**Background**

Polishing wafers glazes the polyurethane pad of a chemical mechanical polishing (CMP) machine. Fabs need a diamond pad conditioner disk that an arm presses on the wet pad, spins and sweeps to scratch the pad open again. It is a consumable, delivered in a tray inside a sealed cleanroom bag. A lost diamond scratches wafers and is the worst failure.

**Goals**

- Cut for at least 20 hours without shedding grit.
- Keep the cutting tips within 50 µm of one plane.
- Let a gloved finger and thumb, each 14 mm thick, lift the disk out without touching its working face.
- Keep the diamonds at least 0.5 mm from the tray as the disk lies in it.
- Leave the disk's back visible through the bag.

**Constraints**

- 20,000 a year. This is a premium product: cleanliness and grit retention come before price, but the tray must be cheap.
- Disk: 108 mm diameter to suit the holder, at most 7.5 mm thick and 0.5 kg.
- Tray: within 160 × 170 × 20 mm.
- First holder: two 5 mm pins, 96 mm apart, projecting 4.5 mm; on the same line, two M4 screws, 76 mm apart, entering 3 mm.
- Second holder: three M3 screws at 120° on a 102 mm circle, entering 2.8 mm. Seen from the disk's back, one lies 6.5° clockwise of a pin position.
- Downforce up to 60 N, pad friction up to 0.6, speed up to 93 rpm.
- Silica or ceria slurry, peroxide, potassium hydroxide and deionised water; pH 2 to 11, 20 to 60 °C. No slurry may pass through the disk, and metal must not leach into it.
- The maker is a machining, heat-treatment and sheet-plastic shop. It has no dies for trimming packaging and cannot prepare its own bonding materials.

---

## What the pad does to the disk

At 60 N and a friction of 0.6, the pad drags with 36 N. If the diamonds fill a ring from 55 to 99 mm, the mean friction radius is about 39.5 mm, so the torque is 36 × 0.0395 = 1.4 N·m. Two pins 96 mm apart would each carry 1.4 / 0.096 = 15 N. These are small loads for steel. Grit retention, flatness and clean surfaces decide the design.

## A ring of diamonds, not a full face

Grit over the whole 99 mm circle would spread 60 N over 7,700 mm², or 7.8 kPa. The ring has 5,320 mm² and gives 11.3 kPa. The centre would also cut poorly: at 93 rpm the disk's own spin gives 0.48 m/s at a radius of 49 mm, but nothing on the axis. I leave the centre bare and recess it by 0.5 mm over a 54 mm circle, so that steel does not rub the pad there.

Outside the 100 mm land, the rim rises at 20° over its last 4 mm. A square edge would dig into the pad as the disk sweeps. This bevel carries no diamonds, so the tray can also hold the disk by it.

## Holding each crystal

Nickel plating is the cheaper way to fix grit, but it only grips mechanically. Burying 70% of a 200 µm crystal to secure it would leave 60 µm to cut. A nickel braze containing chromium bonds to diamond as a carbide. I can therefore bury half and leave 100 µm proud.

The grit is synthetic single-crystal diamond, 200 µm across, on a square grid of 0.9 mm. That gives about 5,800 crystals with open lanes of 0.7 mm for slurry and debris. If a quarter of them touch the pad, each bears 60 / 1,450 = 0.04 N. A closer grid would give more cutting points, but narrower lanes and more crystals that could come loose.

The filler is BNi-2, which melts at 971 to 999 °C. It is bought as a self-adhesive ring, 99 × 55 mm and 0.1 mm thick as fired, because the shop cannot prepare filler. The ring stops 0.5 mm inside each edge of the land, and the crystals keep a further 0.3 mm from its edges to their centres.

## A base thick enough for blind holes

Through holes would be simpler to tap, but they would let slurry reach the holder. All seven holes are blind, and they set the thickness. The M4 screws enter 3 mm, so the full thread is 3.3 mm deep. The drilling goes to 5.4 mm, which leaves three pitches for the tap's lead. A 5 mm base could not contain that hole. At 6.3 mm, 0.9 mm of steel remains under it.

The M3 holes sit above the bevel, where the steel is thinner. Their drillings are 4.6 mm deep and leave about 0.8 mm, measured square to the bevel. The holes need flat-bottomed tools: the point of a common 118° drill would add 1 mm to the M4 drilling and break through.

The pin holes are 5.2 mm wide and 5 mm deep. The 0.2 mm of play lets both pins enter despite small errors in spacing. The pins should not work in that play, so the screws carry the torque by friction. Two M4 screws at 1.5 kN each, with a friction of 0.15, hold 2 × 1,500 × 0.15 × 0.038 = 17 N·m. On the second holder, there are no pins, so the three M3 screws must hold the torque and the 36 N of drag together. That needs (1.4 / 0.051 + 36) / 0.15 = 423 N of clamping between them.

The base is stainless steel 430. Austenitic 304 resists corrosion better, but it expands about 60% more in the furnace, further from the diamond's small expansion. Free-cutting grades are ruled out, because their additives spoil the braze and leach.

## Making the disk flat twice

The blank is laser-cut at 110 mm from 8 mm plate and turned, with equal amounts taken from both sides to limit warp. The holes are drilled and tapped from the back in one setting, and the land is ground so that the filler lies on a true face.

Brazing on one side then dishes the disk. I expect 15 to 25 µm, still to be measured. The back is therefore skimmed on the lathe after the furnace, with the tips against a flat plastic stop. This makes the mounting face parallel to the tips, though it cannot remove the dish in the ring itself.

A diamond-like carbon coat of 1 to 2 µm over the working side is meant to keep nickel and iron from the slurry. It isn't in the model yet, and must be bought in, because the shop does no coating. The remaining steel is passivated.

## A tray that never touches the diamonds

On a flat tray floor, the disk's 4.2 N would rest on the diamonds, which would shave plastic. Laying the disk diamonds up would avoid this, but would expose the working face to gloves. I lay it back up and support the bevel on a matching 20° seat. The tips then hang 6.9 mm above the floor and about 1 mm from the side of the well, their nearest plastic.

Two opposed finger recesses cut through the seat and reach 5 mm below the rim's lower edge. They leave about 15 mm beyond the rim for a fingertip. With a friction of 0.6, each finger must press 4.2 / (2 × 0.6) = 3.5 N.

The recesses lie on a diagonal. Across the width they would reach 70.5 mm from the centre, past the deck's 62 mm half-width. In the corners they fit a tray of 142 × 148 mm.

The tray is clear PETG, vacuum formed over one tool from 0.7 mm sheet to a nominal 0.5 mm wall. Injection moulding would need a costlier two-sided mould for a piece that only carries 4.2 N. Forming asks for round corners, no undercuts and at least 5° of draft. A flat flange, about 3 mm wide, lets a router trim the outline without a die.

## From bare base to sealed bag

1. Degrease the base and stick the filler ring on the land, centred from the rim.
2. Set the grit through a template and press it level.
3. Braze in vacuum at about 1,020 °C and cool slowly.
4. Check the warp, skim the back and wash.
5. Break the disk in on a pad to shed weak crystals, then wash, coat, passivate and inspect it.
6. Lay it in the washed tray, diamonds down, and bag it.

## Check against the brief

**Disk size and mass:** met. It is 108 mm in diameter and 6.5 mm thick over the tips, where 7.5 mm is allowed. About 55 cm³ of steel at 7.7 g/cm³, plus 4 g of braze, gives 0.43 kg, under the 0.5 kg limit.

**Tray size:** met, at 142 × 148 × 16.5 mm within 160 × 170 × 20 mm.

**Holders:** met. Both hole patterns are present, and each hole is deeper than its pin or screw enters: 5 mm for 4.5 mm of pin, and full thread of 3.3 mm for 3 mm of M4 and 3.1 mm for 2.8 mm of M3.

**60 N and 1.4 N·m:** met. The screws hold the torque and the drag on either holder. The M3 screws need 423 / 3 = 141 N each, only 28 MPa over their 5.03 mm² stress area. If the M4 screws slipped, one pin would take at most 15 + 36 = 51 N; over about 4 mm of engaged pin, 5 mm wide, that presses the steel with less than 3 MPa.

**93 rpm and 60 °C:** met. The rim moves at 0.53 m/s, which stresses the steel by about 7,700 × 0.53² = 2,200 Pa, and the braze melts only above 970 °C. What warm slurry does to the metal is left to the leaching test.

**No slurry through the disk:** met. All holes are blind, with about 0.8 mm of steel at the thinnest place.

**Diamonds clear of the tray by 0.5 mm:** met, with about 1 mm at the nearest place, and about 0.7 mm if the disk is pushed to one side of its pocket.

**Lifting with 14 mm fingers:** met, with about 15 mm of room, and just over 14 mm if the disk is pushed towards one finger. The fingers press the plain rim, about 4.7 mm outside the nearest diamond.

**Back visible:** met, since it faces up and nothing covers it but the bag.

**Tips within 50 µm:** to be tested. The braze's dish uses up to half of this, and the spread in grit size adds to it. Ordinary 70/80 mesh grit runs from 180 to 212 µm, which with 25 µm of dish makes 57 µm, a miss. The grit must therefore be bought sorted to a spread below 25 µm.

**20 hours without lost grit:** to be tested. The open grid puts more work on each tip than a dense one would.

**Leaching from pH 2 to 11:** to be tested. 430 relies on its coat more than a richer stainless steel would, so a pinhole matters, and the test must run at 60 °C.

**Price and 20,000 a year:** not costed. The tray's forming and trimming cost, and the furnace and coating capacity for that volume, must be worked out before release.

One further point stays open: only weight holds the disk in its tray. A bag turned upside down lets it leave the seat, and the diamonds may then strike the plastic. The tray needs a clear lid that holds the disk down, or the buyer must be asked whether the pack can always travel upright.

design.py (build123d, millimetres) builds the pieces and their assembly, and ends with product, the parts list, where each made piece names the folder of its shop programs. Its other words: bodies: what moves as one, the first standing still; joins: how the copies of a body hold; joints: a tree, each at 0 in the pose drawn; stops: copies that meet at the end of a range; order: each copy with the way it comes from, and how far; show: about six seconds of the product at work; comes_out: pulls right out; part_of: the larger machine; yearly: how many are made in a year; spec: the ratings, loads, sizes and flows of such a product.

FILE: design.py
"""CMP diamond pad conditioner disk, lying back upward in its tray."""
from math import cos, radians, tan

from build123d import *


# Base: z = 0 is the land that carries the diamonds
DISK_D = 108
BASE_T = 6.3
BACK_CHAMFER = 0.5
LAND_D = 100
BEVEL_ANGLE = 20  # the rim rides onto the pad
BEVEL_SLOPE = tan(radians(BEVEL_ANGLE))
BEVEL_H = (DISK_D - LAND_D) / 2 * BEVEL_SLOPE
RECESS_D, RECESS_DEPTH = DISK_D / 2, 0.5  # centre without grit, with a 45 degree edge

# Holder face: two ISO 2338 drive pins of 5 and two M4 screws, or three M3 screws
PIN_CIRCLE, PIN_MOUTH = 96, 5.8
PIN_DRILL, PIN_DEPTH = 5.2, 5  # the play lets both pins enter after the furnace
SCREW_CIRCLE, SCREW_D, SCREW_MOUTH = 76, 4, 4.8
SCREW_DEPTH, SCREW_PITCH, SCREW_DRILL_DEPTH = 3.3, 0.7, 5.4  # full thread, for screws that enter 3
RIM_CIRCLE, RIM_D, RIM_MOUTH, RIM_START = 102, 3, 3.4, -6.5
RIM_DEPTH, RIM_PITCH, RIM_DRILL_DEPTH = 3.1, 0.5, 4.6  # full thread, for screws that enter 2.8
SCREW_DRILL, RIM_DRILL = SCREW_D - SCREW_PITCH, RIM_D - RIM_PITCH
PIN_PLACES = PolarLocations(PIN_CIRCLE / 2, 2).locations
SCREW_PLACES = PolarLocations(SCREW_CIRCLE / 2, 2).locations
RIM_PLACES = PolarLocations(RIM_CIRCLE / 2, 3, RIM_START).locations

# Working face
GRIT, GRIT_PITCH, GRIT_MARGIN = 0.2, 0.9, 0.3  # about 5,800 crystals on a square grid
GRIT_FIELDS = 3, 2  # like fields interleave in columns and rows, and together make one unbroken grid
GRIT_PLACES = GridLocations(GRIT_PITCH, GRIT_PITCH, *GRIT_FIELDS).locations
BRAZE_OD, BRAZE_ID = LAND_D - 1, RECESS_D + 1
BRAZE_T = GRIT / 2  # as fired, level with the crystals' waist

# Tray: sizes of its underside, which lies on the forming tool
WALL, DRAFT, EDGE_R, FLOOR_R = 0.5, 5, 1, 2
DRAFT_SLOPE = tan(radians(DRAFT))
DECK_Z = 16
FLANGE = 142, 148, 8  # width, length, corner radius
LEDGE = 132, 138, 5, 11  # the same, and height
DECK = 124, 132, 4, DECK_Z
POCKET_D = 112
FINGER_D, FINGER_ANGLE, FINGER_BLEND = 33, -45, 1.5
FINGER_Z = 3.5  # fingertips reach under the disk's rim
SEAT_W, SEAT_Z = 3, 8.5  # a cone under the bevel keeps the diamonds off the floor
WELL_D = 96
TOOL_W, TOOL_T = 180, 10  # the tool's base plate

# The disk in the tray
DISK_TURN = -4.5
LAND_Z = SEAT_Z + WALL / cos(radians(BEVEL_ANGLE)) - BEVEL_H
LIFT = round(DECK_Z + WALL - LAND_Z + GRIT, 1)  # until the tips are above the deck


def make_base():
    with BuildPart() as base:
        with BuildSketch(Plane.XZ):
            Polygon(
                (0, RECESS_DEPTH),
                (RECESS_D / 2 - RECESS_DEPTH, RECESS_DEPTH),
                (RECESS_D / 2, 0),
                (LAND_D / 2, 0),
                (DISK_D / 2, BEVEL_H),
                (DISK_D / 2, BASE_T),
                (0, BASE_T),
                align=None,
            )
        revolve(axis=Axis.Z)
        chamfer(base.edges().sort_by(Axis.Z)[-1], BACK_CHAMFER)
        with Locations((0, 0, BASE_T)):  # blind holes, so that no slurry passes through the disk
            with Locations(*PIN_PLACES):
                CounterSinkHole(PIN_DRILL / 2, PIN_MOUTH / 2, PIN_DEPTH, 90)
            with Locations(*SCREW_PLACES):
                Hole(SCREW_DRILL / 2, SCREW_DRILL_DEPTH)
                CounterSinkHole(SCREW_D / 2, SCREW_MOUTH / 2, SCREW_DEPTH, 90)
            with Locations(*RIM_PLACES):
                Hole(RIM_DRILL / 2, RIM_DRILL_DEPTH)
                CounterSinkHole(RIM_D / 2, RIM_MOUTH / 2, RIM_DEPTH, 90)
    return base.part


def make_braze_layer():
    with BuildPart() as braze:  # without the crystals' sockets, or the collars that climb over their waists
        with BuildSketch():
            Circle(BRAZE_OD / 2)
            Circle(BRAZE_ID / 2, mode=Mode.SUBTRACT)
        extrude(amount=BRAZE_T)
    return braze.part


def on_braze(place):
    return BRAZE_ID / 2 + GRIT_MARGIN < place.position.length < BRAZE_OD / 2 - GRIT_MARGIN


def make_diamond_grit():
    """One field of crystals. They stand on the land, half of their height in the braze."""
    with BuildPart() as crystal:  # blocky cubo-octahedra, all alike
        cube = Box(GRIT, GRIT, GRIT, align=(Align.CENTER, Align.CENTER, Align.MAX), mode=Mode.PRIVATE)
        ConvexPolyhedron([edge.center() for edge in cube.edges()])
    step_x, step_y = (count * GRIT_PITCH for count in GRIT_FIELDS)
    grid = GridLocations(step_x, step_y, round(BRAZE_OD / step_x), round(BRAZE_OD / step_y))
    return Compound([place * crystal.solid() for place in grid if all(on_braze(shift * place) for shift in GRIT_PLACES)])


def tray_tool():
    """The forming tool, whose top is the tray's underside."""
    seat_r = POCKET_D / 2 - (DECK_Z - SEAT_Z) * DRAFT_SLOPE
    finger_depth = DECK_Z - FINGER_Z
    with BuildPart() as tool:
        Box(TOOL_W, TOOL_W, TOOL_T, align=(Align.CENTER, Align.CENTER, Align.MAX))
        plate_edges = tool.edges()
        for width, length, corner, height in (LEDGE, DECK):
            with BuildSketch():
                RectangleRounded(width, length, corner)
                offset(amount=height * DRAFT_SLOPE)
            extrude(amount=height, taper=DRAFT)
        fillet(tool.edges().filter_by(Plane.XY) - plate_edges, EDGE_R)
        with BuildSketch(Plane.XZ) as pocket:  # well, seat and wall
            Polygon(
                (0, 0),
                (WELL_D / 2, 0),
                (DISK_D / 2 - SEAT_W, SEAT_Z - SEAT_W * BEVEL_SLOPE),
                (seat_r, SEAT_Z + (seat_r - DISK_D / 2) * BEVEL_SLOPE),
                (POCKET_D / 2, DECK_Z),
                (0, DECK_Z),
                align=None,
            )
            fillet([v for v in pocket.vertices() if v.X > 0 and v.Y < DECK_Z], FLOOR_R)
        revolve(axis=Axis.Z, mode=Mode.SUBTRACT)
        with BuildPart(mode=Mode.SUBTRACT) as fingers:  # two recesses through the seat
            with Locations((0, 0, FINGER_Z + finger_depth / 2)), PolarLocations(DISK_D / 2, 2, FINGER_ANGLE):
                Cone(FINGER_D / 2 - finger_depth * DRAFT_SLOPE, FINGER_D / 2, finger_depth)
            fillet(fingers.edges().group_by(Axis.Z)[0], FLOOR_R)
        fillet(tool.edges().filter_by(GeomType.BSPLINE), FINGER_BLEND)  # where they meet the pocket
        fillet(tool.faces().sort_by(Axis.Z)[-1].inner_wires().edges(), EDGE_R)
    return tool.part


def make_tray():
    tool = tray_tool()
    with BuildPart() as tray:
        add(tool)
        offset(amount=WALL)
        add(tool, mode=Mode.SUBTRACT)
        with BuildSketch():  # trim line
            RectangleRounded(*FLANGE)
        extrude(amount=2 * DECK_Z, mode=Mode.INTERSECT)
    return tray.part


if __name__ == "__main__":
    disk = Location((0, 0, LAND_Z), (0, 0, DISK_TURN))
    grit = make_diamond_grit()
    assembly = Compound(children=[
        Location((0, 0, 0)) * make_tray(),  # Tray-1
        disk * make_base(),  # Base-1
        disk * Location((0, 0, -BRAZE_T)) * make_braze_layer(),  # Braze layer-1
        *[disk * place * grit for place in GRIT_PLACES],  # Diamond grit
    ])

GRITS = [f"Diamond grit-{n + 1}" for n in range(len(GRIT_PLACES))]

product = {
    "name": "CMP diamond pad conditioner disk",
    "yearly": 20000,
    "part_of": "pad conditioning head of a CMP wafer polisher",
    "pieces": {
        "Base": {"folder": "base", "material": "stainless steel 430", "finish": "stainless steel"},
        "Braze layer": {"bought": f"BNi-2 braze tape preform, self-adhesive, {BRAZE_OD:g} x {BRAZE_ID:g} x {BRAZE_T} as fired",
                        "material": "nickel braze filler BNi-2 (AWS A5.8)", "finish": "graphite", "grams": 4.2},
        "Diamond grit": {"bought": "synthetic diamond grit 200 um", "material": "single-crystal diamond",
                         "finish": "graphite", "grams": 0.023},
        "Tray": {"folder": "tray", "material": "PETG", "finish": "clear"},
    },
    "bodies": {"tray": ["Tray-1"], "disk": ["Base-1", "Braze layer-1", *GRITS]},
    # One firing in a vacuum furnace; the filler's chromium bonds to the diamond as a carbide
    "joins": [["Braze layer-1", "Base-1", "braze"], *[[field, "Braze layer-1", "braze"] for field in GRITS]],
    # The disk only lies in the tray and has no moving parts; a hand lifts it out, and the polisher spins it on the pad
    "joints": [{"name": "lift", "type": "turn-slide", "on": "tray", "moves": "disk", "at": [0, 0, LAND_Z],
                "axis": [0, 0, 1], "range": [0, LIFT], "comes_out": True}],
    "stops": [{"joint": "lift.slide", "at": 0, "between": ["Base-1", "Tray-1"]}],
    "order": [
        {"group": "disk", "steps": [
            {"put": ["Base-1"]},
            {"put": ["Braze layer-1"], "from": [0, 0, -1], "travel": 15},
            {"put": GRITS, "from": [0, 0, -1], "travel": 30}]},
        {"put": ["Tray-1"]},
        {"put": ["@disk"], "from": [0, 0, 1], "travel": 60}],
    "show": [{"move": {"lift.slide": LIFT}, "seconds": 1.5},
             {"move": {"lift.turn": 720}, "seconds": 3, "steady": True},
             {"move": {"lift.slide": 0}, "seconds": 1.5}],
    "spec": {
        "mates": [["Base-1", f"conditioner holder face {DISK_D}", [0, 0, LAND_Z + BASE_T], [0, 0, 1]],
                  ["Base-1", f"PCD {PIN_CIRCLE}"], ["Base-1", f"PCD {SCREW_CIRCLE}"], ["Base-1", f"M{SCREW_D}"],
                  ["Base-1", f"PCD {RIM_CIRCLE}"], ["Base-1", f"M{RIM_D}"]],  # three holes at 120 degrees
        "wetted": ["Base-1", "Braze layer-1", *GRITS],
        "meets": ["silica slurry", "ceria slurry", "H2O2", "KOH", "DI water"],
        # The head's rated downforce; in use it goes through the diamonds into the pad, not into the tray
        "loads": [{"on": "Base-1", "newtons": 60, "way": [0, 0, -1], "at": [0, 0, LAND_Z + BASE_T]}],
        "wafer": 300, "rpm": 93, "range_c": [20, 60], "grams": 450,  # with the tray; the disk alone is 430 g
    },
}
